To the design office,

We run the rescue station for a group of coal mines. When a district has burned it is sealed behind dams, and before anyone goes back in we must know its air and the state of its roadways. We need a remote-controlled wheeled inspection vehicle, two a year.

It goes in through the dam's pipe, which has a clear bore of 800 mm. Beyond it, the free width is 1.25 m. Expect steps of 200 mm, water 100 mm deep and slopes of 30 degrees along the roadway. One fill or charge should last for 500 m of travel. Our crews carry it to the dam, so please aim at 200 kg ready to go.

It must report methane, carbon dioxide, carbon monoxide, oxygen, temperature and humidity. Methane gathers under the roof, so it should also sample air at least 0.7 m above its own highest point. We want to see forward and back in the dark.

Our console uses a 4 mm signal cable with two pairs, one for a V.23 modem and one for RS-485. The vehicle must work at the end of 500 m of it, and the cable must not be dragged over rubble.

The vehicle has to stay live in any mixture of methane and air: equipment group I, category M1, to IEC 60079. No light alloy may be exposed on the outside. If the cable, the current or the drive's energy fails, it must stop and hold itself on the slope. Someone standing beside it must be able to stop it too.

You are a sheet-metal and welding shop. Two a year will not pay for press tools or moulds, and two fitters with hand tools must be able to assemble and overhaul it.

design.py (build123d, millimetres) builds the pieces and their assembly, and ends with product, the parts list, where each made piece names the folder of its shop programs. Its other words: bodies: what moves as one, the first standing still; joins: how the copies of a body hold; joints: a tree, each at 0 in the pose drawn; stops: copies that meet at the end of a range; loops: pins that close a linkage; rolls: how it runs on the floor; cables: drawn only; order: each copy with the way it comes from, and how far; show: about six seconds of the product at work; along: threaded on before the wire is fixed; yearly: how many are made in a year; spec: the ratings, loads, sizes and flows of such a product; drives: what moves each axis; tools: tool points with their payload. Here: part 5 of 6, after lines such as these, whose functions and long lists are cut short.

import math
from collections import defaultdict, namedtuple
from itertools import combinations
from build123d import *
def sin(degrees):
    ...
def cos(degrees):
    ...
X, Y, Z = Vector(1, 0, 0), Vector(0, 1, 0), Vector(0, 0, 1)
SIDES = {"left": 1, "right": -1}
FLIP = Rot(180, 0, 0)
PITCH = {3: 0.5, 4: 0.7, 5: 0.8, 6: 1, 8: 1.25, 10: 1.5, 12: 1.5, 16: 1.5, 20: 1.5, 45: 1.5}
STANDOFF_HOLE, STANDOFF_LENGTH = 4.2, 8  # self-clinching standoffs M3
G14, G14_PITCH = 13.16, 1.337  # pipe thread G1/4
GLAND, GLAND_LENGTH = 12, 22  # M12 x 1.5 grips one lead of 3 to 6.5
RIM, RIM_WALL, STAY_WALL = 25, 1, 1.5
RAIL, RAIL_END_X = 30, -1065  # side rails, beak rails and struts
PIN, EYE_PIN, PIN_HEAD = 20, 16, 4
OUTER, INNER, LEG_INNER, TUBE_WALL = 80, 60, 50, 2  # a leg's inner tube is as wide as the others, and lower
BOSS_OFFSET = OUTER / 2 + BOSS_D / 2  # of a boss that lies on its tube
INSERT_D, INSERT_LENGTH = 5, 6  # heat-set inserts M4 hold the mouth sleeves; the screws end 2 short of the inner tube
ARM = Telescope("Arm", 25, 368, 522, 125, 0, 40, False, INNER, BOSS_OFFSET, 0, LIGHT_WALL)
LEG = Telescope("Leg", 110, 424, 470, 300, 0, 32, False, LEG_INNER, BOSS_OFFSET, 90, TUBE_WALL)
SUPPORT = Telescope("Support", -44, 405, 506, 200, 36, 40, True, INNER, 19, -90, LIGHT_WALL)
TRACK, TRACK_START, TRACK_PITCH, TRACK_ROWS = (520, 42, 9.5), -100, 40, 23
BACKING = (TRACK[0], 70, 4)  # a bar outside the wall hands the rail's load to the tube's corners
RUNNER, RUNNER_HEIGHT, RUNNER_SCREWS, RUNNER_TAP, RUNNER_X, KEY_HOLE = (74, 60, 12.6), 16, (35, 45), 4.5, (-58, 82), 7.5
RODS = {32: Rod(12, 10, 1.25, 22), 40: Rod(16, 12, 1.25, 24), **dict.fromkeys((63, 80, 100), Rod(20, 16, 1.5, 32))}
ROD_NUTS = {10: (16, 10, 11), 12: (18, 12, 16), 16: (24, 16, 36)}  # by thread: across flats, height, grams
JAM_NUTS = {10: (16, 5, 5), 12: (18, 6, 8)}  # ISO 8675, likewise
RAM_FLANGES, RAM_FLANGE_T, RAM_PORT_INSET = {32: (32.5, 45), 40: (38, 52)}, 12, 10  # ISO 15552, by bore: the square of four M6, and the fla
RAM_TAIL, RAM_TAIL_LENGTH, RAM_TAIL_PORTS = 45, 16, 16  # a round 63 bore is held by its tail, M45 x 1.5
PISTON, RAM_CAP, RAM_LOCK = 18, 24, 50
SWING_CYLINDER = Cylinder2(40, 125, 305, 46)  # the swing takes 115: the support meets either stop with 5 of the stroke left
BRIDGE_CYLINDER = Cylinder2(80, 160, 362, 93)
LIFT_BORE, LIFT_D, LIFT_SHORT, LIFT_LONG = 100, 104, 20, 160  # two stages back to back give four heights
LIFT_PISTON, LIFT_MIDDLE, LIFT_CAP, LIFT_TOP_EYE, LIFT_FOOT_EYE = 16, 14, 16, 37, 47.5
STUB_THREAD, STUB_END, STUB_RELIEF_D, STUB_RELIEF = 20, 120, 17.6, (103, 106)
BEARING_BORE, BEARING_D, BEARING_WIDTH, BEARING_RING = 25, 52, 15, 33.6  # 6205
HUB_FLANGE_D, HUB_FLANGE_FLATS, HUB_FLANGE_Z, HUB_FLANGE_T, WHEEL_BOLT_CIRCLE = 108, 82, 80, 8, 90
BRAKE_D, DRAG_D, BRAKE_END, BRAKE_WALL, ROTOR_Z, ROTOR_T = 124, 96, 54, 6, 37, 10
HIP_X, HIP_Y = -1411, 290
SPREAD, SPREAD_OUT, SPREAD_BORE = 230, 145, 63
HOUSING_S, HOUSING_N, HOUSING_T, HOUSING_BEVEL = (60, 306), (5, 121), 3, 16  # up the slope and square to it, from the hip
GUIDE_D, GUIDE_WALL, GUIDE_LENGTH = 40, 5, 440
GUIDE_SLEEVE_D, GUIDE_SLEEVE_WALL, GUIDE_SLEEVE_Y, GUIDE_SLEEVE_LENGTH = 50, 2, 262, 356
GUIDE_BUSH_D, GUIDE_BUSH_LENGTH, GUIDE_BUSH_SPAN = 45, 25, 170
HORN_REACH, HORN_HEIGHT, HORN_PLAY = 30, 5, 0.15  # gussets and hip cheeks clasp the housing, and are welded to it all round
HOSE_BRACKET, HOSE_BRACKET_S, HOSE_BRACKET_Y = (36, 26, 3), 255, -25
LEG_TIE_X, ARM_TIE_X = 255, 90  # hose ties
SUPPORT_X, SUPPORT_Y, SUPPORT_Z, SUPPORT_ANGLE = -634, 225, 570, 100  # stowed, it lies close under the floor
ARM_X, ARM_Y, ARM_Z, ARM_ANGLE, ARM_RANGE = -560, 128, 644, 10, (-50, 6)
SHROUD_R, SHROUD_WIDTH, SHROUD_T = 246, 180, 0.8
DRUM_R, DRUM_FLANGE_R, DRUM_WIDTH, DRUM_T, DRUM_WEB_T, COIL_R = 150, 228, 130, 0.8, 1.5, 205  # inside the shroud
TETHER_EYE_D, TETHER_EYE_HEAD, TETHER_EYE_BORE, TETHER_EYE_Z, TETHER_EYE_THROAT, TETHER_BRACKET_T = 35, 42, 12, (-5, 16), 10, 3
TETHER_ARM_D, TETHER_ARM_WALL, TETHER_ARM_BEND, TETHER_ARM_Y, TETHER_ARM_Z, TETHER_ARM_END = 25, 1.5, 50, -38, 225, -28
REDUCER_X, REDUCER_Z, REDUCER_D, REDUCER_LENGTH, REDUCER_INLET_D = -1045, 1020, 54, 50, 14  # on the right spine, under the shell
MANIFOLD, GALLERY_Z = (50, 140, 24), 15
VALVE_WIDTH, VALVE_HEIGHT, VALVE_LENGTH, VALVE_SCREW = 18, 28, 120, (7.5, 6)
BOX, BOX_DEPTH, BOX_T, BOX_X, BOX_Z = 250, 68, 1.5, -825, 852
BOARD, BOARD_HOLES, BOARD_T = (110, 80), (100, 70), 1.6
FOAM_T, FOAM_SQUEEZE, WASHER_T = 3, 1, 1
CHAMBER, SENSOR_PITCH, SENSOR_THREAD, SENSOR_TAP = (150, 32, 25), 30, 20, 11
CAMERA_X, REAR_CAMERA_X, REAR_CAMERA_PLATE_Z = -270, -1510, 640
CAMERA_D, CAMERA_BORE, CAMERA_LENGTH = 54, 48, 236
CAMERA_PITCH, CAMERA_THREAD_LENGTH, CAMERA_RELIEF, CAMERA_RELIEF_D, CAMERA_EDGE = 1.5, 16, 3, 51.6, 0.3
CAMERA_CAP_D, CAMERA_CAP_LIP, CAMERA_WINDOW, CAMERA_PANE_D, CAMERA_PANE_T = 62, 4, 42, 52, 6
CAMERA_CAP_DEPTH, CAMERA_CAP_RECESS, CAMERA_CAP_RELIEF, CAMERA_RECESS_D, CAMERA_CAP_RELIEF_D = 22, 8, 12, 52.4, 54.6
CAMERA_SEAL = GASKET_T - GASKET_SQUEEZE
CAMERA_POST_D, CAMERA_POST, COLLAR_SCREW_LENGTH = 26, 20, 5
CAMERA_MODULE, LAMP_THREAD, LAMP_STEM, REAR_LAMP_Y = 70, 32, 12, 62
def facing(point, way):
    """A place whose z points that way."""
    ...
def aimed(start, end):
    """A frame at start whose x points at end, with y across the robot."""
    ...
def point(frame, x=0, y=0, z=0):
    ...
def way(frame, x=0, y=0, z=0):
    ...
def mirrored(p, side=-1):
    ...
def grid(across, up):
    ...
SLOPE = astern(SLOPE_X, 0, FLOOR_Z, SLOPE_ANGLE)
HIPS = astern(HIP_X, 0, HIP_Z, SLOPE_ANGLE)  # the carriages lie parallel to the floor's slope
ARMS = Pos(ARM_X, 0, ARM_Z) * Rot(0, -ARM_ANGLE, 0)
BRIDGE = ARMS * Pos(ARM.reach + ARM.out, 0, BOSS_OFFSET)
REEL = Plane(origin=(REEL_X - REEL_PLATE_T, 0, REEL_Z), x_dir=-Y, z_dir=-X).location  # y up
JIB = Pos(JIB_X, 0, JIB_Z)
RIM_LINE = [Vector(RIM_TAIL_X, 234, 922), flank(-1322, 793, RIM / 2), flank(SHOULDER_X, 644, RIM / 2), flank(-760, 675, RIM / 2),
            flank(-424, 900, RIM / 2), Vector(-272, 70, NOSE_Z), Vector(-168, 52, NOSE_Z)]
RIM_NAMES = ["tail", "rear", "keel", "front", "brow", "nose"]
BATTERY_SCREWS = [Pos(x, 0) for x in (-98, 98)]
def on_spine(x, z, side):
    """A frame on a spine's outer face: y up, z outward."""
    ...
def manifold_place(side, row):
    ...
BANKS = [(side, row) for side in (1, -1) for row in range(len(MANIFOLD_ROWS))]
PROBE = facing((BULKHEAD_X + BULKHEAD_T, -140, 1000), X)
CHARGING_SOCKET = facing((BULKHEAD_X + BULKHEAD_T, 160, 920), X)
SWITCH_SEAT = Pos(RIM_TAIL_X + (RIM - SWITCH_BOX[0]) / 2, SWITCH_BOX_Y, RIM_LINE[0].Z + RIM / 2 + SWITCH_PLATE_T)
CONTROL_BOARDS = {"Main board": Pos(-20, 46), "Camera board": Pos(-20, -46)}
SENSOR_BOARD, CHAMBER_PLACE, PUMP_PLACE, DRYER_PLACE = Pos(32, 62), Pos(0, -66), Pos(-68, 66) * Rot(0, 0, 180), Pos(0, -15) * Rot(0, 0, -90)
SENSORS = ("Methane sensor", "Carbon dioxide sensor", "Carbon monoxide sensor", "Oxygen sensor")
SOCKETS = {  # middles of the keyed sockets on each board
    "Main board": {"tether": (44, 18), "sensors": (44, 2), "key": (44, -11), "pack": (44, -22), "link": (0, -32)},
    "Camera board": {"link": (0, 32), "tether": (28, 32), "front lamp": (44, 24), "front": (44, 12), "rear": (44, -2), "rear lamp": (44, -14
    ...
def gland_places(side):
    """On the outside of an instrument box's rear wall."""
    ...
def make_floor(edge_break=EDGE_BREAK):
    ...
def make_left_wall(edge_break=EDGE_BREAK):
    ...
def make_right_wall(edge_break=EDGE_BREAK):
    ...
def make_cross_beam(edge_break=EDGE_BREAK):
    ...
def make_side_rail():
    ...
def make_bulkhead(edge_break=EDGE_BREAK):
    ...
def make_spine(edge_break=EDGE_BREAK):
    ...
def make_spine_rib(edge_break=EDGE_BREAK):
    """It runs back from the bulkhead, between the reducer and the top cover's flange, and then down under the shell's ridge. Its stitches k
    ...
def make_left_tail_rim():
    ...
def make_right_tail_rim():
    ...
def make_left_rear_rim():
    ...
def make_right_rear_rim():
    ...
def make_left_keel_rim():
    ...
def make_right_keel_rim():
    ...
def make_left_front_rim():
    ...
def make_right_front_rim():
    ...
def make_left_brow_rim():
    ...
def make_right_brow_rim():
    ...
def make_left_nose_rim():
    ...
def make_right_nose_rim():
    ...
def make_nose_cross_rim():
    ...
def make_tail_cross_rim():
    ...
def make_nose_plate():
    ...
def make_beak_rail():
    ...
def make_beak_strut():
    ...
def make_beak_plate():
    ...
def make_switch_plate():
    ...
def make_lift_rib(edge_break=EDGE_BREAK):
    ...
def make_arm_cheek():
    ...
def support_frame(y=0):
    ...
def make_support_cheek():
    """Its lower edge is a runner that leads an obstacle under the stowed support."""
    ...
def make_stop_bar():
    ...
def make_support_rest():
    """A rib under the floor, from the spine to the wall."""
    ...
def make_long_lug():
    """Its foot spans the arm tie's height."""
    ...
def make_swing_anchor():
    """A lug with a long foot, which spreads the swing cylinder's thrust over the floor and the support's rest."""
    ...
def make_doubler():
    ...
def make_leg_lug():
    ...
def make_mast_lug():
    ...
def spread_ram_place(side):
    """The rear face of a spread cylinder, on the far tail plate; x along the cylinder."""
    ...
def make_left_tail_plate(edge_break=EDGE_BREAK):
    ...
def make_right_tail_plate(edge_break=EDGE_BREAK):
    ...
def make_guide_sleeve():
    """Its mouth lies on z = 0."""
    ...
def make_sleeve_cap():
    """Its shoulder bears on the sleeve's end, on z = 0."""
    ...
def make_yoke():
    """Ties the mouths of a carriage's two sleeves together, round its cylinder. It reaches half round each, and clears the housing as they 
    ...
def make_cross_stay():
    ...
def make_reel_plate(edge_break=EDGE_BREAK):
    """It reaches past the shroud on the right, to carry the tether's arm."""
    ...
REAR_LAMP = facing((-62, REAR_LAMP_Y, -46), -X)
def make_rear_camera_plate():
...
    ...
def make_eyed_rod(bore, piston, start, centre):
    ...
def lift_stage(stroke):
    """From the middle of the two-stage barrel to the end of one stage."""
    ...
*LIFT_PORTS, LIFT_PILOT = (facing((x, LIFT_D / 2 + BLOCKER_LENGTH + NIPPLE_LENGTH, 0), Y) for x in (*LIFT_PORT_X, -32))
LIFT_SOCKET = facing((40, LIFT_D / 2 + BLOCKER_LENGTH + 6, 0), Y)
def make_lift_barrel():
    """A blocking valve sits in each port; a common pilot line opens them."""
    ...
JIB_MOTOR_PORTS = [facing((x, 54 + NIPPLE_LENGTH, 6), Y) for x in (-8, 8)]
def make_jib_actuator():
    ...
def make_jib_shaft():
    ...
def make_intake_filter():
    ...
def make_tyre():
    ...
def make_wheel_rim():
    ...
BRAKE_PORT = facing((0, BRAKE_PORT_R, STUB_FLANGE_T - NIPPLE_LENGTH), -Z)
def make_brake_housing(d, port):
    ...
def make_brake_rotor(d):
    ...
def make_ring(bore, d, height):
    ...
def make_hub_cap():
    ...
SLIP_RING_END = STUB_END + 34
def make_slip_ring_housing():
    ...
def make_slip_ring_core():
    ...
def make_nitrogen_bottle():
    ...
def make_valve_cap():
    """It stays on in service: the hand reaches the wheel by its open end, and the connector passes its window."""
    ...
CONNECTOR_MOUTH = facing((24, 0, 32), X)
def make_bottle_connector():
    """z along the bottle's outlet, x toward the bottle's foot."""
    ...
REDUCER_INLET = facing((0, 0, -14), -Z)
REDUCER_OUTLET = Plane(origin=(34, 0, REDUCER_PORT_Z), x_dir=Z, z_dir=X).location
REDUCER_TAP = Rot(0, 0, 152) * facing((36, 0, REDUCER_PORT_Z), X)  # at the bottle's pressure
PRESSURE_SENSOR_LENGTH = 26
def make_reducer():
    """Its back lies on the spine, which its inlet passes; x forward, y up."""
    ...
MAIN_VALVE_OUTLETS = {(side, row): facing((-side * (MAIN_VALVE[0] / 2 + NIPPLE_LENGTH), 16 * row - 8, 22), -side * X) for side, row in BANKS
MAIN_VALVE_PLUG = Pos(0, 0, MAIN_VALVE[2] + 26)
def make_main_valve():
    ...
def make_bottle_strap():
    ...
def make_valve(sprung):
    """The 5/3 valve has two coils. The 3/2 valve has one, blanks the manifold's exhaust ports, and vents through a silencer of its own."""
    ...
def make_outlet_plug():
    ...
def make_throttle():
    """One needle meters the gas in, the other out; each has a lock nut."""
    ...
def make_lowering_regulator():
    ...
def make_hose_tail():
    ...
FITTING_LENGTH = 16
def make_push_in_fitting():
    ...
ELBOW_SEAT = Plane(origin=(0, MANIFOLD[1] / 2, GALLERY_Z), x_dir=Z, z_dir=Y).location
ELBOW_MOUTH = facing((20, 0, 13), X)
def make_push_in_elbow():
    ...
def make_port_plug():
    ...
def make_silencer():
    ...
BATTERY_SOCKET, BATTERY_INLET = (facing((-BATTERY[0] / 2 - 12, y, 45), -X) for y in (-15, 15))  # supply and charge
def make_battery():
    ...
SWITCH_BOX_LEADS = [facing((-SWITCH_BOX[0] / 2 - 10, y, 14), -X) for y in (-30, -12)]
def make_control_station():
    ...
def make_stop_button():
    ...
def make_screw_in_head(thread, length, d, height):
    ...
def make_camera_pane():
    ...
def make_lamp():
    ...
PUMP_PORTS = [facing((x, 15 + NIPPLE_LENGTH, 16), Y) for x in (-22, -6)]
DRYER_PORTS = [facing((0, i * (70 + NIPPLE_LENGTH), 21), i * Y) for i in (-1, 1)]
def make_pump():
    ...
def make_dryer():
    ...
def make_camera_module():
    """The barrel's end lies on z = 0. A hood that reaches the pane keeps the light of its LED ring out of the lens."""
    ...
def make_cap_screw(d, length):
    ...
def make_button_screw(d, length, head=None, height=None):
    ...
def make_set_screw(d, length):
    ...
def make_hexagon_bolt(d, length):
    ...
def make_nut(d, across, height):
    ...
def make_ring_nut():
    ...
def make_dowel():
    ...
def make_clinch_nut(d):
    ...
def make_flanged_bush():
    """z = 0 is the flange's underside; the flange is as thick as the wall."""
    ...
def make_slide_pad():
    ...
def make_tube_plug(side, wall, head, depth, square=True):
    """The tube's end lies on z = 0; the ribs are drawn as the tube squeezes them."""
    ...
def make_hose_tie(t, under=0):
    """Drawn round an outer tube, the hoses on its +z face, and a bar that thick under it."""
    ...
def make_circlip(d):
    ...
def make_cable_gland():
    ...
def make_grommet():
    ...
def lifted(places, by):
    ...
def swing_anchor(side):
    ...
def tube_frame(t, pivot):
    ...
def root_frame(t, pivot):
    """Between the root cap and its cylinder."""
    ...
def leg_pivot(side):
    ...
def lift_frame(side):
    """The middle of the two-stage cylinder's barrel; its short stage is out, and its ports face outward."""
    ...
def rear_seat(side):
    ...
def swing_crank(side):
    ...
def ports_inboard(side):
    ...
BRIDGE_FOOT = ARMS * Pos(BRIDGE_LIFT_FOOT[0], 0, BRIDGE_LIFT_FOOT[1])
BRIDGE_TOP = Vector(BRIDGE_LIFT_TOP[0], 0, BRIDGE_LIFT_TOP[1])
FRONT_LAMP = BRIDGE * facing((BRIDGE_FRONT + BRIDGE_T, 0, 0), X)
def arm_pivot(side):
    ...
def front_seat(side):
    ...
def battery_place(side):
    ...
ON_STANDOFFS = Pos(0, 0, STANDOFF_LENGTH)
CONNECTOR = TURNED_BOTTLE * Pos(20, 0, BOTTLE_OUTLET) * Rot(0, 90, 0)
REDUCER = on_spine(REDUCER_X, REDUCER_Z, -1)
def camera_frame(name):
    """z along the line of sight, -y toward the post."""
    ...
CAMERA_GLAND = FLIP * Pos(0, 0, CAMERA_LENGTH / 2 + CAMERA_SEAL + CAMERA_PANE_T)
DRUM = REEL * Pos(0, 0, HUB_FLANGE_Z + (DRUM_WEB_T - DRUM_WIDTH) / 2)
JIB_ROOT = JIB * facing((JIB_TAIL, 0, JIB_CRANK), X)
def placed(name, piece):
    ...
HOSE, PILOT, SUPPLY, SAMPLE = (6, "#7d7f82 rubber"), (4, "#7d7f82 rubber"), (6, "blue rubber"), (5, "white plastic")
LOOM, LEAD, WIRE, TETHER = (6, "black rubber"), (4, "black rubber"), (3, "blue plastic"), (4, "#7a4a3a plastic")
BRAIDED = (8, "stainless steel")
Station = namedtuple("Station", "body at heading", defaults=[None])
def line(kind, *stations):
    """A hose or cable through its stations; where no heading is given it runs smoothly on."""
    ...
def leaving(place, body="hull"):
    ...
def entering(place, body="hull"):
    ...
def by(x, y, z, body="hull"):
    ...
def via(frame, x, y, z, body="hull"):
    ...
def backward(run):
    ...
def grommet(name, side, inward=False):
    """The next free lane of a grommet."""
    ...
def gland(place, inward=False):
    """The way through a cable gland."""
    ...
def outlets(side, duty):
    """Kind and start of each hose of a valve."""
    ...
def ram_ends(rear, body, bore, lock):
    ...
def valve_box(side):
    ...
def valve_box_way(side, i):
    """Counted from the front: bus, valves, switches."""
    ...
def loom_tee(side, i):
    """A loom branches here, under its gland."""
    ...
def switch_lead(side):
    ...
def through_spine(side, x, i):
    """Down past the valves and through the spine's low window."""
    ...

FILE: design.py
def run_rear_lines(name, side):
    leg, carriage, ram, barrel = f"{name} leg", f"{name} carriage", f"{name} leg ram", f"{name} lift barrel"
    tube, (to_lock, to_pilot) = tube_frame(LEG, leg_pivot(side)), outlets(side, "leg lock")

    def to_leg(start, i):
        return [start, via(SLOPE, 168, -side * (166 + 7 * i), 134), via(SLOPE, 75, -side * (176 + 7 * i), 146), *through_spine(side, -1062, i), *grommet("leg", side),
                by(-1100, side * (70 + 7 * i), 566), by(-1195, side * (120 + 7 * i), 580)]

    feeds = [*outlets(side, "stroke"), switch_lead(side)]
    for i, ((kind, start), end) in enumerate(zip(feeds, ram_ends(root_frame(LEG, leg_pivot(side)), leg, LEG.bore, LEG.lock))):
        inboard = way(tube, 0, side, -0.6 if kind is HOSE else 0)
        line(kind, *to_leg(start, i), by(-1235, side * (230 + 7 * i), 625, carriage), Station(leg, end.at + way(tube, x=-1) * 21 + inboard * 26, -inboard), end)
    # the brake's hose is coiled below its tie, and pays out the stroke
    coil = [Station(leg, point(tube, LEG_TIE_X + 30 + 3 * k, -side * 20 * sin(90 * k), 67 - 20 * cos(90 * k)), way(tube, 0.1, -side * cos(90 * k), sin(90 * k))) for k in range(1, 25)]
    kind, start = outlets(side, "rear brake")[0]
    line(kind, *to_leg(start, 3), by(-1290, side * 222, 590, carriage), via(tube, 40, side * 48, -10, leg), via(tube, 130, side * 48, 18, leg), via(tube, 180, side * 40, 50, leg), via(tube, 222, side * 10, 46, leg),
         Station(leg, point(tube, LEG_TIE_X, 0, OUTER / 2 + 2.2), way(tube, x=1)), *coil, Station(leg, point(tube, LEG.mouth - 8, -side * 24, 49), way(tube, x=1)),
         Station(ram, point(tube, LEG.reach - 26, -side * 12, 49), way(tube, x=1)), entering(rear_seat(side) * BRAKE_PORT, ram))

    def to_tail(start, i):
        over = [via(SLOPE, 215, -side * 122, 112)] if start == loom_tee(side, 2) else []
        return [start, *over, via(SLOPE, 280, -side * (132 + 7 * i), 112), *grommet("tail", side)]

    def to_lift(i):
        """A slack bow for the spread, the bracket, and over the mast."""
        y, n = HOSE_BRACKET_Y + 7 * (i % 3 - 1), HOUSING_N[1] + HORN_HEIGHT + 5 + 7 * (i // 3)
        return [via(HIPS, 122, -side * (174 + 2 * i), 148 + 2 * i), via(HIPS, 175, -side * (HIP_Y + 15 + y), n + 10, carriage),
                Station(carriage, point(HIPS, HOSE_BRACKET_S, -side * (HIP_Y + y), n), way(HIPS, x=1)),
                via(HIPS, 318 + 4 * i, -side * (HIP_Y + 25), n - 8, carriage), via(HIPS, 326 + 6 * i, -side * (HIP_Y + 92), 30, carriage)]

    feeds = [*outlets(side, "short stage")[::-1], *outlets(side, "long stage"), to_pilot, switch_lead(side)]
    for i, ((kind, start), port) in enumerate(zip(feeds, (*LIFT_PORTS, LIFT_PILOT, LIFT_SOCKET))):
        end, bow = entering(lift_frame(side) * port, barrel), to_lift(i)
        toward = end.at + side * Y * 26 - bow[-1].at
        line(kind, *to_tail(start, i), *bow, Station(barrel, end.at + side * Y * 26 - toward.normalized() * 26, toward), end)
    feeds = [*outlets(side, "spread"), to_lock, switch_lead(side)]  # to the cylinder whose tail is on this side
    for i, ((kind, start), end) in enumerate(zip(feeds, ram_ends(spread_ram_place(-side), "hull", SPREAD_BORE, True))):
        line(kind, *to_tail(start, 7 + i), *(Station("hull", end.at + side * Y * 24 + way(HIPS, z=1) * n, way(HIPS, z=-1)) for n in (46, 24)), end)


def along_arm(side, lane):
    """A loop for the arms' swing, the tie, and an arch for the steering ram's stroke."""
    return [by(-600 + lane, side * 212, 820), by(-632 + lane, side * 215, 750), by(-612 + lane, side * 210, 676 + lane), by(-548, side * 196, 672 + lane),
            Station("arms", point(ARMS, ARM_TIE_X, side * (ARM_Y + OUTER / 2 + 2.2), BOSS_OFFSET + lane), way(ARMS, x=1)),
            via(ARMS, 215, side * 186, 20 + lane, "arms"), via(ARMS, 320, side * 188, 100 + lane, "arms"), via(ARMS, 405, side * 135, 180 + lane, "arms"),
            via(ARMS, 452 + lane, side * 89, 86, "left steering ram" if side > 0 else "right steering ram")]


def run_front_lines(name, side):
    support, pivot, swing = f"{name} support", support_frame(side * SUPPORT_Y), f"{name} swing barrel"
    barrel, (to_ram_lock, to_swing_lock) = aimed(swing_anchor(side).position, swing_crank(side)) * ports_inboard(side), outlets(side, "support lock")

    def off_valve(start):
        """Up out of a valve of the front row, and forward."""
        return [start] if start == loom_tee(side, 2) else [start, by(-1055, start.at.Y, 752)]

    feeds = [*outlets(side, "swing"), to_swing_lock, switch_lead(side)]
    for i, ((kind, start), port) in enumerate(zip(feeds, (*cylinder_ports(SWING_CYLINDER), cylinder_socket(SWING_CYLINDER)))):
        end = entering(barrel * port, swing)
        line(kind, *off_valve(start), *through_spine(side, -1020, i), *grommet("swing", side), by((end.at.X - 1010) / 2, side * 66, end.at.Z + 6), end)
    feeds = [*outlets(side, "support"), to_ram_lock, switch_lead(side)]
    for i, ((kind, start), end) in enumerate(zip(feeds, ram_ends(root_frame(SUPPORT, pivot), support, SUPPORT.bore, SUPPORT.lock))):
        y = side * SUPPORT_Y + (16, -16, 0, 7)[i]  # they wind on the boss as the support is stowed
        line(kind, *off_valve(start), by(-1014, side * 262, 690), *grommet("support", side), by(-982, side * (282 + 4 * i), 534 + 4 * i), by(-905, side * (286 + 4 * i), 496 + 7 * i),
             by(-825, side * (284 + 3 * i), 524 + 5 * i), by(-778, side * (274 + 3 * i), 590 + i), by(-730, (y + side * 266) / 2, 603), by(-680, y, 596),
             *(Station(body, Vector(SUPPORT_X + 22 * sin(a), y, SUPPORT_Z + 22 * cos(a)), X * cos(a) - Z * sin(a)) for body, a in (("hull", 0), ("hull", 80), (support, 100))), end)

    feeds = [*outlets(side, "steering"), switch_lead(side)]
    for i, ((kind, start), end) in enumerate(zip(feeds, ram_ends(root_frame(ARM, arm_pivot(side)), "arms", ARM.bore, ARM.lock))):
        line(kind, *off_valve(start), by(-960, side * (212 + 7 * i), 730), *grommet("arm", side), by(-626, side * 186, 748), by(-630, side * 148, end.at.Z + 48),
             Station("arms", end.at - end.heading * 24 + Z * 22, -Z), end)


def run_bridge_and_jib_lines():
    for (kind, start), side in zip(outlets(-1, "front brake"), SIDES.values()):
        line(kind, start, by(-1055, -162, 756 + 3 * side), by(-1000, -200, 775 + 3 * side), by(-900, -215, 815 + 3 * side), *grommet("bridge", -1), *along_arm(-1, 2.1 * side),
             via(BRIDGE, -70, -62 + 3 * side, -45, "bridge"), via(BRIDGE, -90, side * 50, -170, "bridge"), entering(front_seat(side) * BRAKE_PORT, "bridge"))
    barrel, body = aimed(BRIDGE_FOOT.position, BRIDGE_TOP), "bridge cylinder barrel"
    feeds = [*outlets(-1, "bridge"), *outlets(1, "bridge lock"), switch_lead(-1)]
    for i, ((kind, start), port) in enumerate(zip(feeds, (*cylinder_ports(BRIDGE_CYLINDER), cylinder_socket(BRIDGE_CYLINDER)))):
        side, end = math.copysign(1, start.at.Y), entering(barrel * port, body)
        line(kind, start, by(-1060, side * 160, 775), by(-1000, side * (190 + 7 * i), 795), by(-900, side * (205 + 7 * i), 840), *grommet("bridge", side), by(-600, side * 175, 830 - 7 * i),
             by(-596, side * 80, 795 - 7 * i), by(-590 + 7 * i, side * 62, 705), by(-548, side * 44, 690 + 7 * i),
             Station(body, end.at - end.heading * 24 - way(barrel, x=1) * 26 + side * Y * 14), end)
    feeds = [*outlets(1, "jib"), switch_lead(1)]
    for i, ((kind, start), port) in enumerate(zip(feeds, (*JIB_MOTOR_PORTS, facing((0, 54, 16), Y)))):
        end = entering(JIB * port)
        line(kind, start, by(-1060, 160, 775), by(-1020, 185 + 5 * i, 815), by(-985, 195 + 5 * i, 930), by(-890, 165, 1005 + 7 * i), Station("hull", Vector(end.at.X, 115, end.at.Z), -Y), end)


def run_supply():
    line(BRAIDED, leaving(CONNECTOR * CONNECTOR_MOUTH), by(-1446, -46, 950), by(-1412, -84, 985), by(-1350, -90, 1040), by(-1200, -76, 1032), by(-1075, -60, REDUCER_Z),
         entering(REDUCER * REDUCER_INLET))
    valve = REDUCER * REDUCER_OUTLET
    for side, row in BANKS:
        start, inlet = leaving(valve * MAIN_VALVE_OUTLETS[side, row]), manifold_place(side, row) * ELBOW_SEAT * ELBOW_MOUTH
        across = [start._replace(at=Vector(start.at.X, 170, start.at.Z))] if side > 0 else []
        line(SUPPLY, start, *across, by(-1000 - 8 * row, side * (212 - 7 * row), 985), by(-1060 - 70 * row, side * 250, 850), entering(inlet))
    line(WIRE, leaving(valve * MAIN_VALVE_PLUG), by(-930, -165, 1016), by(-965, -196, 990), by(-1040, -186, 860), by(-1095, -160, 815), loom_tee(-1, 1)._replace(heading=Z))
    line(WIRE, leaving(REDUCER * REDUCER_TAP * Pos(0, 0, PRESSURE_SENSOR_LENGTH)), by(-1132, -150, 1040), by(-1145, -182, 980), by(-1150, -182, 850), by(-1153, -162, 815),
         loom_tee(-1, 2)._replace(heading=Z))


def up_the_tail(side):
    """Under the rim, and in by the grommet behind it."""
    return [via(SLOPE, 458, -side * 150, -36), *grommet("reel", side, True)]

def socket(frame, board, name):
    return frame * Pos(*SOCKETS[board][name], BOARD_T)


def run_sampling():
    """Jib, dryer, sensors and pump, in that order."""
    box = on_spine(BOX_X, BOX_Z, -1)
    exhaust, inlet, _, probe = (box * p for p in gland_places(-1))
    dryer = [box * DRYER_PLACE * ON_STANDOFFS * p for p in DRYER_PORTS]
    chamber = [box * CHAMBER_PLACE * ON_STANDOFFS * p * Pos(0, 0, FITTING_LENGTH) for p in chamber_ports()]
    pump = [box * PUMP_PLACE * ON_STANDOFFS * p for p in PUMP_PORTS]
    line(SAMPLE, leaving(JIB_ROOT * Pos(0, 0, 12), "jib"), by(-745, -3, 1088), by(-724, -8, 1030), by(-724, -45, 965), by(-800, -90, 945), by(-950, -94, 925),
         by(-992, -115, 870), *gland(inlet, True), entering(dryer[0]))
    line(SAMPLE, leaving(dryer[1]), via(box, 112, -40, 24), entering(chamber[1]))
    line(SAMPLE, leaving(chamber[0]), via(box, -112, -42, 16), via(box, -100, 6, 16), via(box, -78, 14, 20), entering(pump[1]))
    line(SAMPLE, leaving(pump[0]), via(box, -48, 12, 42), via(box, -58, -12, 54), via(box, -78, -42, 54), *gland(exhaust), *through_spine(-1, -1030, 0), *grommet("leg", -1), by(-1060, -60, 570))
    board = box * SENSOR_BOARD * ON_STANDOFFS
    for name, place in zip(SENSORS, sensor_places()):
        head, plug = box * CHAMBER_PLACE * ON_STANDOFFS * place * Pos(0, 0, 20), socket(board, "Sensor board", name)
        line(WIRE, leaving(head), via(head, 0, 22, 13), via(plug, 0, -14, 42), entering(plug))
    plug = socket(board, "Sensor board", "pump")
    line(WIRE, leaving(box * PUMP_PLACE * ON_STANDOFFS * Pos(16, 0, 29)), via(box, -60, 58, 56), via(plug, -10, 0, 34), entering(plug))
    plug = socket(board, "Sensor board", "probe")
    line(LEAD, entering(PROBE * Pos(0, 0, -10)), by(-800, -145, 992), by(-955, -146, 988), by(-992, -145, 962), *gland(probe, True), via(plug, -30, 0, 34), entering(plug))


def run_signals():
    box = on_spine(BOX_X, BOX_Z, 1)
    names = ("left valves", "lithium", "rear", "right valves", "front", "rear lamp", "front lamp", "switches", "key", "cadmium", "sensors", "tether")
    glands = {name: box * p for name, p in zip(names, gland_places(1))}

    def plug(board, name):
        return socket(box * CONTROL_BOARDS[board] * ON_STANDOFFS, board, name)

    def inward(name, board, socket_name):
        end = plug(board, socket_name)
        return [*gland(glands[name], True), via(end, 24, 0, 28), entering(end)]

    def cell(side):
        return leaving(battery_place(side) * BATTERY_SOCKET)

    for side in SIDES.values():
        across = [by(-975, 100, 655), by(-965, -100, 655)] if side < 0 else []
        line(WIRE, entering(CHARGING_SOCKET * Pos(0, 0, -10)), by(-692, 192, 915), by(-900, 222, 780), by(-950, 200, 690), *across, entering(battery_place(side) * BATTERY_INLET))
    for i, (port, board, name) in enumerate(zip(SWITCH_BOX_LEADS, ("Camera board", "Main board"), ("switches", "key"))):
        line(LEAD, leaving(SWITCH_SEAT * port), Station("hull", point(SWITCH_SEAT * port, z=16) - Z * 18, -Z), *up_the_tail(1), by(-1330, 142 + 5 * i, 955),
             by(-1190, 136 + 5 * i, 995), by(-1040, 142 + 5 * i, 990), by(-1010, 150, 920), *inward(name, board, name))
    line(LEAD, cell(1), by(-975, 160, 690), *inward("lithium", "Camera board", "pack"))
    line(LEAD, cell(-1), by(-950, -110, 670), by(-975, 100, 680), by(-1005, 128, 760), by(-1000, 135, 850), *inward("cadmium", "Main board", "pack"))
    top, bottom = plug("Main board", "link"), plug("Camera board", "link")
    line(WIRE, leaving(top), Station("hull", (point(top, z=16) + point(bottom, z=16)) / 2), entering(bottom))
    gas_box = on_spine(BOX_X, BOX_Z, -1)
    end = socket(gas_box * SENSOR_BOARD * ON_STANDOFFS, "Sensor board", "bus")
    line(LEAD, leaving(end), via(end, -18, -12, 42), via(gas_box, -85, 42, 48), *gland(gas_box * gland_places(-1)[2]), by(-1000, -125, 930), by(-995, -60, 975), by(-995, 60, 975),
         by(-1000, 125, 945), *inward("sensors", "Main board", "sensors"))

    for name, side in SIDES.items():
        sockets = [socket(valve_box(side) * Pos(0, 0, VALVE_BOARD_Z), "Valve board", use) for use in ("bus", "coils", "switches")]
        bus, coils, switches = ([leaving(p), *gland(valve_box_way(side, i))] for i, p in enumerate(sockets))
        across = [by(-1050, 142, 815)] if side > 0 else [by(-1035, -135, 760), by(-1000, -105, 690), by(-1000, 100, 690), by(-1012, 140, 735)]
        line(LEAD, *bus, *across, *inward(f"{name} valves", "Camera board", f"{name} valves"))
        tee = loom_tee(side, 1)
        line(LOOM, *coils, tee)
        line(LOOM, *switches, loom_tee(side, 2))
        for row, end in ((0, -1), (0, 1), (1, -1), (1, 1)):  # one branch along each line of coils, with a plug on every coil
            x = -side * end * (VALVE_LENGTH - 28) / 2
            first, last = (point(manifold_place(side, row), x, y, MANIFOLD[2] + VALVE_HEIGHT + 6.5) for y in (stations()[0] - 8, stations()[-1]))
            line(LEAD, tee, Station("hull", first + way(SLOPE, z=1) * 22 - side * Y * 14), Station("hull", first + side * Y * 10, side * Y), Station("hull", last, side * Y))

    front, rear = (camera_frame(name) * CAMERA_GLAND for name in ("front", "rear"))

    def from_module(place):
        return [leaving(place * Pos(0, 0, CAMERA_MODULE - CAMERA_LENGTH - CAMERA_SEAL - CAMERA_PANE_T)), *gland(place)]

    line(LEAD, *from_module(front), by(-450, 35, 920), by(-540, 130, 895), *grommet("bridge", 1, True), by(-900, 215, 865), by(-985, 185, 858), *inward("front", "Camera board", "front"))
    line(LEAD, Station("bridge", point(FRONT_LAMP, z=-LAMP_STEM - 2), Y), via(BRIDGE, 18, 42, 0, "bridge"), via(BRIDGE, -42, 58, -10, "bridge"), *backward(along_arm(1, 0)),
         *grommet("bridge", 1, True), by(-900, 222, 885), by(-985, 185, 880), *inward("front lamp", "Camera board", "front lamp"))
    lamp = entering(Pos(REAR_CAMERA_X, 0, REAR_CAMERA_PLATE_Z) * REAR_LAMP * Pos(0, 0, -LAMP_STEM))
    for i, (name, start) in enumerate((("rear", from_module(rear)), ("rear lamp", [lamp]))):
        line(LEAD, *start, by(-1270, 40 + 5 * i, 590), by(-1100, 50 + 5 * i, 572), *grommet("leg", 1, True), *backward(through_spine(1, -1040, i)), by(-1010, 155, 780), *inward(name, "Camera board", name))

    tee = via(box, 85, 84, 36)
    line(TETHER, entering(REEL * Pos(0, 0, STUB_END)), entering(REEL * Pos(0, 0, -20)), by(-1700, 30, 915), by(-1560, 60, 935), by(-1505, 120, 920), *up_the_tail(1), by(-1330, 135, 960),
         by(-1190, 130, 1000), by(-1040, 135, 995), by(-1000, 142, 950), *gland(glands["tether"], True), tee)
    for board in CONTROL_BOARDS:
        line(WIRE, tee, via(plug(board, "tether"), 14, 14, 30), entering(plug(board, "tether")))
    line(TETHER, leaving(REEL * facing((17, 0, SLIP_RING_END - 14), X), "reel"), entering(DRUM * DRUM_LEAD * FLIP * Pos(0, 0, -DRUM_T), "reel"))
    inlet, corner, outlet = (REEL * p * Pos(0, 0, TETHER_BRACKET_T + sum(TETHER_EYE_Z) / 2) for p in (TETHER_INLET, TETHER_CORNER, TETHER_OUTLET))
    line(TETHER, Station("hull", point(REEL, COIL_R, 30, HUB_FLANGE_Z), -Z), leaving(inlet), via(corner, -10, 46, -76), leaving(corner),
         Station("hull", point(corner, -24, 0, 16), Y), Station("hull", point(outlet, 24, 0, -16), Y), leaving(outlet), leaving(outlet * Pos(0, 0, 20)))
    line(LEAD, Station("hull", mirrored(RIM_LINE[0]) + Z * RIM / 2, Z - X), by(-1720, -245, 975), Station("hull", point(REEL, SHROUD_R + SHROUD_T + TETHER_BRACKET_T, 22, 58), Y - X))  # bonds the shroud


def run_lines():
    for name, side in SIDES.items():
        run_rear_lines(name, side)
        run_front_lines(name, side)
    run_bridge_and_jib_lines()
    run_supply()
    run_sampling()
    run_signals()


run_lines()


if __name__ == "__main__":
    assembly = Compound(children=[
        *placed("Floor", make_floor()),  # Floor
        *placed("Cross beam", make_cross_beam()),  # Cross beam
        *placed("Bulkhead", make_bulkhead()),  # Bulkhead
        *placed("Spine", make_spine()),  # Spine
        *placed("Spine rib", make_spine_rib()),  # Spine rib
        *placed("Bottle stop", make_bottle_stop()),  # Bottle stop
        *placed("Saddle", make_saddle()),  # Saddle
        *placed("Cradle", make_cradle()),  # Cradle
        *placed("Cross stay", make_cross_stay()),  # Cross stay
        *placed("Left tail plate", make_left_tail_plate()),  # Left tail plate
        *placed("Right tail plate", make_right_tail_plate()),  # Right tail plate
        *placed("Guide sleeve", make_guide_sleeve()),  # Guide sleeve
        *placed("Yoke", make_yoke()),  # Yoke
        *placed("Reel plate", make_reel_plate()),  # Reel plate
        *placed("Rear camera plate", make_rear_camera_plate()),  # Rear camera plate
        *placed("Lift rib", make_lift_rib()),  # Lift rib
        *placed("Arm cheek", make_arm_cheek()),  # Arm cheek
        *placed("Support cheek", make_support_cheek()),  # Support cheek
        *placed("Stop bar", make_stop_bar()),  # Stop bar
        *placed("Support rest", make_support_rest()),  # Support rest
        *placed("Swing anchor", make_swing_anchor()),  # Swing anchor
        *placed("Beak rail", make_beak_rail()),  # Beak rail
        *placed("Beak strut", make_beak_strut()),  # Beak strut
        *placed("Left wall", make_left_wall()),  # Left wall
        *placed("Side rail", make_side_rail()),  # Side rail
        *placed("Right wall", make_right_wall()),  # Right wall
        *placed("Beak plate", make_beak_plate()),  # Beak plate
        *placed("Tail cross rim", make_tail_cross_rim()),  # Tail cross rim
        *placed("Switch plate", make_switch_plate()),  # Switch plate
        *placed("Left tail rim", make_left_tail_rim()),  # Left tail rim
        *placed("Left rear rim", make_left_rear_rim()),  # Left rear rim
        *placed("Left keel rim", make_left_keel_rim()),  # Left keel rim
        *placed("Left front rim", make_left_front_rim()),  # Left front rim
        *placed("Left brow rim", make_left_brow_rim()),  # Left brow rim
        *placed("Left nose rim", make_left_nose_rim()),  # Left nose rim
        *placed("Right tail rim", make_right_tail_rim()),  # Right tail rim
        *placed("Right rear rim", make_right_rear_rim()),  # Right rear rim
        *placed("Right keel rim", make_right_keel_rim()),  # Right keel rim
        *placed("Right front rim", make_right_front_rim()),  # Right front rim
        *placed("Right brow rim", make_right_brow_rim()),  # Right brow rim
        *placed("Right nose rim", make_right_nose_rim()),  # Right nose rim
        *placed("Nose cross rim", make_nose_cross_rim()),  # Nose cross rim
        *placed("Nose plate", make_nose_plate()),  # Nose plate
        *placed("Clinch nut", make_clinch_nut(5)),  # Clinch nut
        *placed("Grommet", make_grommet()),  # Grommet
        *placed("Rail plug", make_tube_plug(RAIL, RIM_WALL, 4, 13)),  # Rail plug
        *placed("Guide bush", make_ring(GUIDE_D, GUIDE_BUSH_D, GUIDE_BUSH_LENGTH)),  # Guide bush
        *placed("Bush bed", make_ring(GUIDE_BUSH_D, GUIDE_SLEEVE_D - 2 * GUIDE_SLEEVE_WALL, GUIDE_BUSH_LENGTH)),  # Bush bed
        *placed("Bar wiper", make_bar_wiper()),  # Bar wiper
        *placed("Sleeve cap", make_sleeve_cap()),  # Sleeve cap
        *placed("Manifold", make_manifold()),  # Manifold
        *placed("Valve", make_valve(False)),  # Valve
        *placed("Brake valve", make_valve(True)),  # Brake valve
        *placed("Cap screw M3x35", make_cap_screw(3, 35)),  # Cap screw M3x35
        *placed("Outlet plug", make_outlet_plug()),  # Outlet plug
        *placed("Push-in elbow", make_push_in_elbow()),  # Push-in elbow
        *placed("Port plug", make_port_plug()),  # Port plug
        *placed("Silencer", make_silencer()),  # Silencer
        *placed("Button screw M5x10", make_button_screw(5, 10)),  # Button screw M5x10
        *placed("Throttle", make_throttle()),  # Throttle
        *placed("Lowering regulator", make_lowering_regulator()),  # Lowering regulator
        *placed("Jib throttle", make_throttle()),  # Jib throttle
        *placed("Lithium-ion pack", make_battery()),  # Lithium-ion pack
        *placed("Nickel-cadmium pack", make_battery()),  # Nickel-cadmium pack
        *placed("Control tray", make_control_tray()),  # Control tray
        *placed("Box frame", make_box_frame()),  # Box frame
        *placed("Clinch nut M4", make_clinch_nut(4)),  # Clinch nut M4
        *placed("Standoff", make_ring(3, STANDOFF_HOLE, STANDOFF_LENGTH)),  # Standoff
        *placed("Cable gland", make_cable_gland()),  # Cable gland
        *placed("Gland nut", make_nut(GLAND, 15, 2.8)),  # Gland nut
        *placed("Sealing washer", make_ring(5.3, 10, WASHER_T)),  # Sealing washer
        *placed("Button screw M5x6", make_button_screw(5, 6)),  # Button screw M5x6
        *placed("Main board", make_main_board()),  # Main board
        *placed("Pan screw M3x6", make_button_screw(3, 6, 5.6, 2.4)),  # Pan screw M3x6
        *placed("Camera board", make_camera_board()),  # Camera board
        *placed("Box gasket", make_box_gasket()),  # Box gasket
        *placed("Box lid", make_box_lid()),  # Box lid
        *placed("Button screw M4x8", make_button_screw(4, 8)),  # Button screw M4x8
        *placed("Gas tray", make_gas_tray()),  # Gas tray
        *placed("Sensor board", make_sensor_board()),  # Sensor board
        *placed("Sensor chamber", make_sensor_chamber()),  # Sensor chamber
        *placed("Methane sensor", make_screw_in_head(SENSOR_THREAD, 10, 26, 20)),  # Methane sensor
        *placed("Carbon dioxide sensor", make_screw_in_head(SENSOR_THREAD, 10, 26, 20)),  # Carbon dioxide sensor
        *placed("Carbon monoxide sensor", make_screw_in_head(SENSOR_THREAD, 10, 26, 20)),  # Carbon monoxide sensor
        *placed("Oxygen sensor", make_screw_in_head(SENSOR_THREAD, 10, 26, 20)),  # Oxygen sensor
        *placed("Push-in fitting", make_push_in_fitting()),  # Push-in fitting
        *placed("Cap screw M3x30", make_cap_screw(3, 30)),  # Cap screw M3x30
        *placed("Pump", make_pump()),  # Pump
        *placed("Dryer", make_dryer()),  # Dryer
        *placed("Valve box", make_valve_box()),  # Valve box
        *placed("Valve board", make_valve_board()),  # Valve board
        *placed("Tapping screw 2.9x9.5", make_button_screw(2.9, 9.5, 5.5, 2.4)),  # Tapping screw 2.9x9.5
        *placed("Button screw M5x8", make_button_screw(5, 8)),  # Button screw M5x8
        *placed("Valve box gasket", make_valve_box_gasket()),  # Valve box gasket
        *placed("Valve box lid", make_valve_box_lid()),  # Valve box lid
        *placed("Tapping screw 2.9x13", make_button_screw(2.9, 13, 5.5, 2.4)),  # Tapping screw 2.9x13
        *placed("Air probe", make_screw_in_head(16, 10, 20, 60)),  # Air probe
        *placed("Charging socket", make_screw_in_head(16, 10, 22, 18)),  # Charging socket
        *placed("Panel nut", make_nut(16, 19, 2.8)),  # Panel nut
        *placed("Control station", make_control_station()),  # Control station
        *placed("Stop button", make_stop_button()),  # Stop button
        *placed("Camera barrel", make_camera_barrel()),  # Camera barrel
        *placed("Camera collar", make_camera_collar()),  # Camera collar
        *placed("Set screw M4x5", make_set_screw(4, COLLAR_SCREW_LENGTH)),  # Set screw M4x5
        *placed("Camera post", make_camera_post()),  # Camera post
        *placed("Dowel", make_dowel()),  # Dowel
        *placed("Camera module", make_camera_module()),  # Camera module
        *placed("Camera gasket", make_camera_gasket()),  # Camera gasket
        *placed("Camera pane", make_camera_pane()),  # Camera pane
        *placed("Camera cap", make_camera_cap()),  # Camera cap
        *placed("Camera back", make_camera_back()),  # Camera back
        *placed("Hexagon bolt M10x16", make_hexagon_bolt(10, 16)),  # Hexagon bolt M10x16
        *placed("Lamp", make_lamp()),  # Lamp
        *placed("Lamp nut", make_nut(LAMP_THREAD, 36, 4)),  # Lamp nut
        *placed("Spread cylinder", make_ram_body(SPREAD_BORE, SPREAD, True)),  # Spread cylinder
        *placed("Spread cylinder rod", make_ram_rod(SPREAD_BORE, SPREAD_SHOULDER)),  # Spread cylinder rod
        *placed("Ring nut", make_ring_nut()),  # Ring nut
        *placed("Cap screw M6x16", make_cap_screw(6, 16)),  # Cap screw M6x16
        *placed("Housing", make_housing()),  # Housing
        *placed("Housing back", make_housing_back()),  # Housing back
        *placed("Housing end", make_housing_end()),  # Housing end
        *placed("Guide bar", make_guide_bar()),  # Guide bar
        *placed("Doubler", make_doubler()),  # Doubler
        *placed("Mast", make_mast()),  # Mast
        *placed("Mast gusset", make_mast_gusset()),  # Mast gusset
        *placed("Mast lug", make_mast_lug()),  # Mast lug
        *placed("Long lug", make_long_lug()),  # Long lug
        *placed("Hip cheek", make_hip_cheek()),  # Hip cheek
        *placed("Small cap", make_small_cap()),  # Small cap
        *placed("Housing rib", make_housing_rib()),  # Housing rib
        *placed("Hose bracket", make_hose_bracket()),  # Hose bracket
        *placed("Bar plug", make_tube_plug(GUIDE_D, GUIDE_WALL, 5, 13, False)),  # Bar plug
        *placed("Rod nut M10", make_nut(10, *ROD_NUTS[10][:2])),  # Rod nut M10
        *placed("Rod nut M12", make_nut(12, *ROD_NUTS[12][:2])),  # Rod nut M12
        *placed("Rod nut M16", make_nut(16, *ROD_NUTS[16][:2])),  # Rod nut M16
        *placed("Jam nut M10", make_nut(10, *JAM_NUTS[10][:2])),  # Jam nut M10
        *placed("Jam nut M12", make_nut(12, *JAM_NUTS[12][:2])),  # Jam nut M12
        *placed("Leg outer tube", make_leg_outer_tube()),  # Leg outer tube
        *placed("Backing bar", make_backing_bar()),  # Backing bar
        *placed("Leg cap", make_leg_cap()),  # Leg cap
        *placed("Button screw M4x12", make_button_screw(4, 12)),  # Button screw M4x12
        *placed("Root cap", make_root_cap()),  # Root cap
        *placed("Pivot boss", make_pivot_boss()),  # Pivot boss
        *placed("Leg lug", make_leg_lug()),  # Leg lug
        *placed("Hose tie", make_hose_tie(ARM)),  # Hose tie
        *placed("Leg hose tie", make_hose_tie(LEG, BACKING[2])),  # Leg hose tie
        *placed("Flanged bush", make_flanged_bush()),  # Flanged bush
        *placed("Leg inner tube", make_leg_inner_tube()),  # Leg inner tube
        *placed("Leg mouth sleeve", make_leg_mouth_sleeve()),  # Leg mouth sleeve
        *placed("Leg wiper", make_leg_wiper()),  # Leg wiper
        *placed("Leg rail", make_track()),  # Leg rail
        *placed("Leg runner", make_runner()),  # Leg runner
        *placed("Cap screw M4x6", make_cap_screw(4, 6)),  # Cap screw M4x6
        *placed("Leg rod anchor", make_leg_rod_anchor()),  # Leg rod anchor
        *placed("Piston sleeve", make_piston_sleeve()),  # Piston sleeve
        *placed("Slide pad", make_slide_pad()),  # Slide pad
        *placed("Mouth sleeve", make_mouth_sleeve()),  # Mouth sleeve
        *placed("Wiper", make_wiper()),  # Wiper
        *placed("Leg cylinder", make_ram_body(LEG.bore, LEG.stroke, LEG.lock)),  # Leg cylinder
        *placed("Leg cylinder rod", make_ram_rod(LEG.bore, rod_shoulder(LEG))),  # Leg cylinder rod
        *placed("Rod anchor", make_rod_anchor()),  # Rod anchor
        *placed("Large cap", make_large_cap()),  # Large cap
        *placed("Insert", make_ring(4, INSERT_D, -INSERT_LENGTH)),  # Insert
        *placed("Pivot pin", make_pivot_pin()),  # Pivot pin
        *placed("Circlip 20", make_circlip(PIN)),  # Circlip 20
        *placed("Lift upper rod", make_eyed_rod(LIFT_BORE, LIFT_PISTON, LIFT_MIDDLE / 2, lift_stage(LIFT_SHORT) + LIFT_TOP_EYE)),  # Lift upper rod
        *placed("Lift barrel", make_lift_barrel()),  # Lift barrel
        *placed("Lift lower rod", make_eyed_rod(LIFT_BORE, LIFT_PISTON, LIFT_MIDDLE / 2, lift_stage(LIFT_LONG) + LIFT_FOOT_EYE)),  # Lift lower rod
        *placed("Eye pin", make_eye_pin()),  # Eye pin
        *placed("Circlip 16", make_circlip(EYE_PIN)),  # Circlip 16
        *placed("Stub axle", make_stub_axle()),  # Stub axle
        *placed("Brake", make_brake_housing(BRAKE_D, True)),  # Brake
        *placed("Brake rotor", make_brake_rotor(BRAKE_D)),  # Brake rotor
        *placed("Cap screw M8x25", make_cap_screw(8, 25)),  # Cap screw M8x25
        *placed("Hub", make_hub()),  # Hub
        *placed("Bearing outer ring", make_ring(BEARING_RING + 0.2, BEARING_D, BEARING_WIDTH)),  # Bearing outer ring
        *placed("Bearing inner ring", make_ring(BEARING_BORE, BEARING_RING, BEARING_WIDTH)),  # Bearing inner ring
        *placed("Bearing spacer", make_bearing_spacer()),  # Bearing spacer
        *placed("Axle nut", make_nut(STUB_THREAD, 30, 10)),  # Axle nut
        *placed("Hub cap", make_hub_cap()),  # Hub cap
        *placed("Wheel rim", make_wheel_rim()),  # Wheel rim
        *placed("Tyre", make_tyre()),  # Tyre
        *placed("Support outer tube", make_support_outer_tube()),  # Support outer tube
        *placed("Support hinge", make_support_hinge()),  # Support hinge
        *placed("Support boss", make_support_boss()),  # Support boss
        *placed("Support pin", make_support_pin()),  # Support pin
        *placed("Swing lug", make_swing_lug()),  # Swing lug
        *placed("Support inner tube", make_support_inner_tube()),  # Support inner tube
        *placed("Support cylinder", make_ram_body(SUPPORT.bore, SUPPORT.stroke, SUPPORT.lock)),  # Support cylinder
        *placed("Support cylinder rod", make_ram_rod(SUPPORT.bore, rod_shoulder(SUPPORT))),  # Support cylinder rod
        *placed("Foot", make_foot()),  # Foot
        *placed("Swing cylinder", make_pinned_body(SWING_CYLINDER, False)),  # Swing cylinder
        *placed("Swing cylinder rod", make_eyed_rod(SWING_CYLINDER.bore, PISTON, EYE_NECK + RAM_CAP, SWING_CYLINDER.closed)),  # Swing cylinder rod
        *placed("Arm outer tube", make_arm_outer_tube()),  # Arm outer tube
        *placed("Arm tie", make_arm_tie()),  # Arm tie
        *placed("Arm collar", make_arm_collar()),  # Arm collar
        *placed("Arm inner tube", make_arm_inner_tube()),  # Arm inner tube
        *placed("Steering boss", make_steering_boss()),  # Steering boss
        *placed("Arm cylinder", make_ram_body(ARM.bore, ARM.stroke, ARM.lock)),  # Arm cylinder
        *placed("Arm cylinder rod", make_ram_rod(ARM.bore, rod_shoulder(ARM))),  # Arm cylinder rod
        *placed("Bridge cylinder", make_pinned_body(BRIDGE_CYLINDER, True)),  # Bridge cylinder
        *placed("Bridge cylinder rod", make_eyed_rod(BRIDGE_CYLINDER.bore, PISTON, EYE_NECK + RAM_CAP, BRIDGE_CYLINDER.closed)),  # Bridge cylinder rod
        *placed("Bridge beam", make_bridge_beam()),  # Bridge beam
        *placed("Bridge post", make_bridge_post()),  # Bridge post
        *placed("Brake guard", make_brake_guard()),  # Brake guard
        *placed("Axle tube", make_axle_tube()),  # Axle tube

        *placed("Axle plate", make_axle_plate()),  # Axle plate
        *placed("Slide block", make_slide_block()),  # Slide block
        *placed("Steering pin", make_steering_pin()),  # Steering pin
        *placed("Shroud disc", make_shroud_disc()),  # Shroud disc
        *placed("Shroud band", make_shroud_band()),  # Shroud band
        *placed("Tether bracket", make_tether_bracket()),  # Tether bracket
        *placed("Tether eye", make_tether_eye()),  # Tether eye
        *placed("Tether arm", make_tether_arm()),  # Tether arm
        *placed("Tether arm foot", make_tether_arm_foot()),  # Tether arm foot
        *placed("Outlet plate", make_outlet_plate()),  # Outlet plate
        *placed("Tether arm plug", make_tube_plug(TETHER_ARM_D, TETHER_ARM_WALL, 4, 13, False)),  # Tether arm plug
        *placed("Reel drag", make_brake_housing(DRAG_D, False)),  # Reel drag
        *placed("Reel drag rotor", make_brake_rotor(DRAG_D)),  # Reel drag rotor
        *placed("Slip ring housing", make_slip_ring_housing()),  # Slip ring housing
        *placed("Slip ring core", make_slip_ring_core()),  # Slip ring core
        *placed("Drum core", make_drum_core()),  # Drum core
        *placed("Drum web", make_drum_web()),  # Drum web
        *placed("Drum flange", make_drum_flange()),  # Drum flange
        *placed("Tether coil", make_ring(2 * (DRUM_R + DRUM_T), 2 * COIL_R, DRUM_WIDTH)),  # Tether coil
        *placed("Nitrogen bottle", make_nitrogen_bottle()),  # Nitrogen bottle
        *placed("Bottle strap", make_bottle_strap()),  # Bottle strap
        *placed("Valve cap", make_valve_cap()),  # Valve cap
        *placed("Bottle connector", make_bottle_connector()),  # Bottle connector
        *placed("Reducer", make_reducer()),  # Reducer
        *placed("Main valve", make_main_valve()),  # Main valve
        *placed("Pressure sensor", make_screw_in_head(G14, 8, 19, PRESSURE_SENSOR_LENGTH)),  # Pressure sensor
        *placed("Jib deck", make_jib_deck()),  # Jib deck
        *placed("Jib actuator", make_jib_actuator()),  # Jib actuator
        *placed("Jib shaft", make_jib_shaft()),  # Jib shaft
        *placed("Jib guard", make_jib_guard()),  # Jib guard
        *placed("Top cover", make_top_cover()),  # Top cover
        *placed("Jib crank", make_jib_crank()),  # Jib crank
        *placed("Jib tube", make_jib_tube()),  # Jib tube
        *placed("Intake filter", make_intake_filter()),  # Intake filter
        *placed("Hose tail", make_hose_tail()),  # Hose tail
        *placed("Large washer", make_ring(5.3, 15, 1)),  # Large washer
        *placed("Left lower shell", make_left_lower_shell()),  # Left lower shell
        *placed("Left upper shell", make_left_upper_shell()),  # Left upper shell
        *placed("Right lower shell", make_right_lower_shell()),  # Right lower shell
        *placed("Right upper shell", make_right_upper_shell()),  # Right upper shell
        *placed("Hood", make_hood()),  # Hood
        *placed("Hood side", make_hood_side()),  # Hood side
    ])


def made(names, material, finish=None, **more):
    return {name: {"folder": name.lower().replace(" ", "_"), "material": material, "finish": finish or material, **more} for name in names}


def bought(names, title, material, finish, grams, *threads, **more):
    """Threads are (male, diameter, pitch, from, to) in the piece's own frame."""
    entry = {"bought": title, "material": material, "finish": finish, "grams": grams, **more}
    if threads:
        entry["threads"] = [{"male": male, "d": d, "pitch": pitch, "from": list(a), "to": list(b)} for male, d, pitch, a, b in threads]
    return {names: entry}


def outer_thread(d, length, pitch=None, place=Pos()):
    return True, d, pitch or PITCH[d], point(place), point(place, z=-length)


def inner_thread(d, length, pitch=None, place=Pos()):
    return False, d, pitch or PITCH[d], point(place), point(place, z=-length)


def ram_pieces(name, bore, stroke, extras, shoulder, grams):
    title, rod = f"air cylinder {bore} x {stroke}, {ROUND_BUILD}, 10 bar, cushioned, with {extras}", RODS[bore]
    if bore in RAM_FLANGES:
        mount = [inner_thread(6, RAM_FLANGE_T, place=p) for p in ram_screws(bore)]
    else:
        mount = [outer_thread(RAM_TAIL, RAM_TAIL_LENGTH, place=along_x())]
    rod_end = outer_thread(rod.thread, rod.length, rod.pitch, facing((shoulder, 0, 0), -X))
    return {**bought(f"{name} cylinder", title, STAINLESS, STAINLESS, grams[0], *mount), **bought(f"{name} cylinder rod", title, STAINLESS, "chrome", grams[1], rod_end)}


def rod_nut(bore):
    _, d, pitch, _ = RODS[bore]
    across, height, grams = ROD_NUTS[d]
    return bought(f"Rod nut M{d}", f"all-metal self-locking nut M{d}x{pitch}, {across} across flats, {height} high", "stainless steel", STAINLESS, grams, inner_thread(d, height, pitch, FLIP))


def jam_nut(bore):
    _, d, pitch, _ = RODS[bore]
    across, height, grams = JAM_NUTS[d]
    return bought(f"Jam nut M{d}", f"thin nut ISO 8675 M{d}x{pitch}, {across} across flats, {height} high", "stainless steel", STAINLESS, grams, inner_thread(d, height, pitch, FLIP))


def unit(title, material, *parts):
    """The parts (name, finish, grams) of one bought unit."""
    return {name: entry for part, finish, grams in parts for name, entry in bought(part, title, material, finish, grams).items()}


STAINLESS, STEEL, ALUMINIUM, SHEET_ALUMINIUM = "stainless steel 304", "steel DC01", "aluminium 6061-T6", "aluminium 5052-H32"
ORANGE, GREY, DARK, YELLOW = "#e2591f paint", "#74767c paint", "#35353a paint", "#d9c520 paint"
CAMERA_THREADS = [{"male": True, "d": CAMERA_D, "pitch": CAMERA_PITCH, "from": [0, 0, i * CAMERA_LENGTH / 2], "to": [0, 0, i * (CAMERA_LENGTH / 2 - CAMERA_THREAD_LENGTH)]} for i in (-1, 1)]
CAP_THREADS = [{"male": False, "d": CAMERA_D, "pitch": CAMERA_PITCH, "from": [0, 0, -CAMERA_CAP_DEPTH], "to": [0, 0, -CAMERA_CAP_RELIEF]}]
STANDARD = {"Button screw M4x8": "ISO7380 M4x8", "Button screw M5x6": "ISO7380 M5x6", "Button screw M5x8": "ISO7380 M5x8", "Button screw M5x10": "ISO7380 M5x10", "Cap screw M3x30": "ISO4762 M3x30",
            "Cap screw M3x35": "ISO4762 M3x35", "Cap screw M6x16": "ISO4762 M6x16", "Cap screw M4x6": "ISO4762 M4x6", "Cap screw M8x25": "ISO4762 M8x25",
            "Tapping screw 2.9x13": "TAPPING 2.9x13", "Pan screw M3x6": "ISO7045 M3x6", "Tapping screw 2.9x9.5": "TAPPING 2.9x9.5",
            "Hexagon bolt M10x16": "ISO4017 M10x16", "Dowel": "ISO2338 3x8", "Button screw M4x12": "ISO7380 M4x12", "Set screw M4x5": "ISO4026 M4x5",
            "Clinch nut": "CLINCH M5", "Clinch nut M4": "CLINCH M4", "Standoff": "STANDOFF M3x8", "Bearing inner ring": "BEARING 6205", "Bearing outer ring": "BEARING 6205"}
SENSOR_HEAD = outer_thread(SENSOR_THREAD, 10)
PACK_THREADS = [inner_thread(5, 10, place=p * FLIP) for p in BATTERY_SCREWS]
LEG_GUIDE = f"stainless wide miniature profile rail, size 15, {TRACK[0]} long, two rows tapped M4 from below, with two long sealed carriages, each 13.4 kN and 300 N m of roll static"
CONTROL_STATION = "Ex ia control station with a latching emergency stop (2 NC) and a two-pole key switch"
JIB_ACTUATOR = "pneumatic rotary vane actuator 90 degrees, 5 N m at 10 bar, with end stops and reed switches"
ROUND_BUILD = "aluminium piston and caps rolled into a 1.5 mm stainless tube, end faces, mounts and any lock housing in stainless steel"
CABLE_TIE = "cable tie 4.8 x 370, nylon, 220 N"

PIECES = {
    **made(["Floor", "Left wall", "Right wall", "Cross beam", "Side rail", "Bulkhead", "Spine", "Saddle", "Cradle", "Bottle stop", "Tail cross rim", "Nose cross rim", "Nose plate",
            *(f"{side.title()} {part} rim" for side in SIDES for part in RIM_NAMES), "Beak rail", "Beak strut", "Beak plate", "Lift rib", "Arm cheek", "Support cheek",
            "Stop bar", "Long lug", "Swing anchor", "Cross stay", "Left tail plate", "Right tail plate", "Guide sleeve", "Yoke", "Reel plate", "Rear camera plate",
            "Support rest", "Switch plate"], STAINLESS),
    **made(["Arm outer tube", "Support outer tube", "Arm inner tube", "Leg inner tube", "Support inner tube", "Root cap", "Pivot boss", "Swing lug", "Arm tie",
            "Support hinge", "Support boss", "Steering boss", "Large cap", "Small cap", "Rod anchor", "Leg rod anchor", "Hub", "Support pin",
            "Pivot pin", "Steering pin", "Eye pin", "Leg cap", "Bridge post", "Axle tube", "Axle plate", "Brake guard", "Stub axle", "Bearing spacer"], STAINLESS),
    **made(["Housing", "Housing back", "Housing end", "Housing rib", "Mast", "Mast gusset", "Mast lug", "Hose bracket", "Hip cheek", "Leg outer tube", "Backing bar", "Leg lug", "Doubler", "Bridge beam"], STAINLESS, DARK),
    **made(["Shroud disc", "Shroud band", "Tether bracket", "Tether eye", "Drum web", "Drum core", "Drum flange",
            "Tether arm", "Tether arm foot", "Outlet plate", "Camera collar", "Camera post", "Camera back"], STAINLESS),
    **made(["Guide bar"], "structural steel S355", "chrome"),
    **made(["Camera barrel"], STAINLESS, threads=CAMERA_THREADS),
    **made(["Camera cap"], STAINLESS, threads=CAP_THREADS),
    **made(["Jib crank", "Jib tube", "Foot"], STAINLESS, YELLOW),
    **made(["Slide block"], "phosphor bronze", "bronze"),
    **made(["Left lower shell", "Right lower shell", "Left upper shell", "Right upper shell"], STEEL, ORANGE),
    **made(["Hood", "Hood side", "Top cover"], STEEL, GREY),
    **made(["Manifold", "Sensor chamber"], ALUMINIUM),  # light alloy lies only under steel
    **made(["Jib deck", "Control tray", "Gas tray", "Box frame", "Box lid"], SHEET_ALUMINIUM),
    **made(["Mouth sleeve", "Leg mouth sleeve", "Piston sleeve", "Sleeve cap"], "PA12", "black plastic"),
    **made(["Jib guard", "Valve box"], "PA12", "light grey plastic"),
    **made(["Valve box lid"], "acrylic", "clear"),
    **made(["Box gasket", "Camera gasket", "Wiper", "Leg wiper", "Bar wiper"], "rubber NBR", "black rubber"),
    **made(["Valve box gasket"], "foam", "black rubber"),
    **made(["Main board", "Camera board", "Sensor board", "Valve board"], "FR4", "green plastic"),
    **made(["Spine rib", "Arm collar"], STAINLESS),
    **{name: {"bought": title, "finish": "stainless steel"} for name, title in STANDARD.items()},
    **ram_pieces("Leg", LEG.bore, LEG.stroke, "rear flange and ports, 2 reed switches", rod_shoulder(LEG), (800, 510)),
    **ram_pieces("Arm", ARM.bore, ARM.stroke, "rear flange and ports, 3 reed switches", rod_shoulder(ARM), (700, 800)),
    **ram_pieces("Support", SUPPORT.bore, SUPPORT.stroke, "spring-applied rod lock, rear flange and ports, 3 reed switches", rod_shoulder(SUPPORT), (1100, 660)),
    **ram_pieces("Spread", SPREAD_BORE, SPREAD, "spring-applied rod lock, rear thread and ports, 3 reed switches", SPREAD_SHOULDER, (1950, 970)),
    **rod_nut(LEG.bore), **rod_nut(ARM.bore), **rod_nut(SPREAD_BORE), **jam_nut(LEG.bore), **jam_nut(ARM.bore),
    **bought("Ring nut", "slotted lock nut KM9, M45x1.5, 65 x 10", "stainless steel", STAINLESS, 120, inner_thread(RAM_TAIL, 10, place=FLIP)),
    **bought("Leg rail", LEG_GUIDE, "stainless steel", STAINLESS, 1490, *(inner_thread(4, TRACK[2], place=TRACK_PLACE.inverse() * p) for p in lifted(TRACK_SCREWS, -TUBE_WALL))),
    **bought("Leg runner", LEG_GUIDE, "stainless steel", STAINLESS, 215, *(inner_thread(4, RUNNER_TAP, place=p) for p in grid(*RUNNER_SCREWS))),
    **unit(f"two-stage air cylinder {LIFT_BORE} x ({LIFT_SHORT} + {LIFT_LONG}), aluminium pistons and caps in a 2 mm stainless tube with stainless end faces, 10 bar, cushioned, "
           "with pilot-operated blocking valves, bushed eyes and 4 reed switches", STAINLESS,
           ("Lift barrel", "#3b3f58 paint", 2750), ("Lift upper rod", "chrome", 580), ("Lift lower rod", "chrome", 950)),
    **unit(f"air cylinder {SWING_CYLINDER.bore} x {SWING_CYLINDER.stroke}, {ROUND_BUILD}, 10 bar, cushioned, with spring-applied rod lock, bushed eyes and 2 reed switches", STAINLESS,
           ("Swing cylinder", "black paint", 1050), ("Swing cylinder rod", "chrome", 480)),
    **unit(f"square air cylinder {BRIDGE_CYLINDER.bore} x {BRIDGE_CYLINDER.stroke}, aluminium piston, profile and caps in a 0.5 mm stainless jacket, end faces and mounts in stainless steel, 10 bar, cushioned, "
           "with a steel spring-applied rod lock that holds 5 kN, bushed eyes and 5 reed switches", STAINLESS,
           ("Bridge cylinder", "black paint", 5050), ("Bridge cylinder rod", "chrome", 1020)),
    **unit("enclosed multi-disc brake 120 N m, spring-applied, released at 6 bar or by screws", "steel", ("Brake", DARK, 2530), ("Brake rotor", "steel", 530)),
    **unit("enclosed friction drag 2 N m, spring-loaded", "steel", ("Reel drag", DARK, 500), ("Reel drag rotor", "steel", 150)),
    **bought("Wheel rim", "wheel 13 x 5.00-6, conductive lugged tyre on a steel rim, 4 x M10 on 90", "steel", "#b9babc paint", 1350),
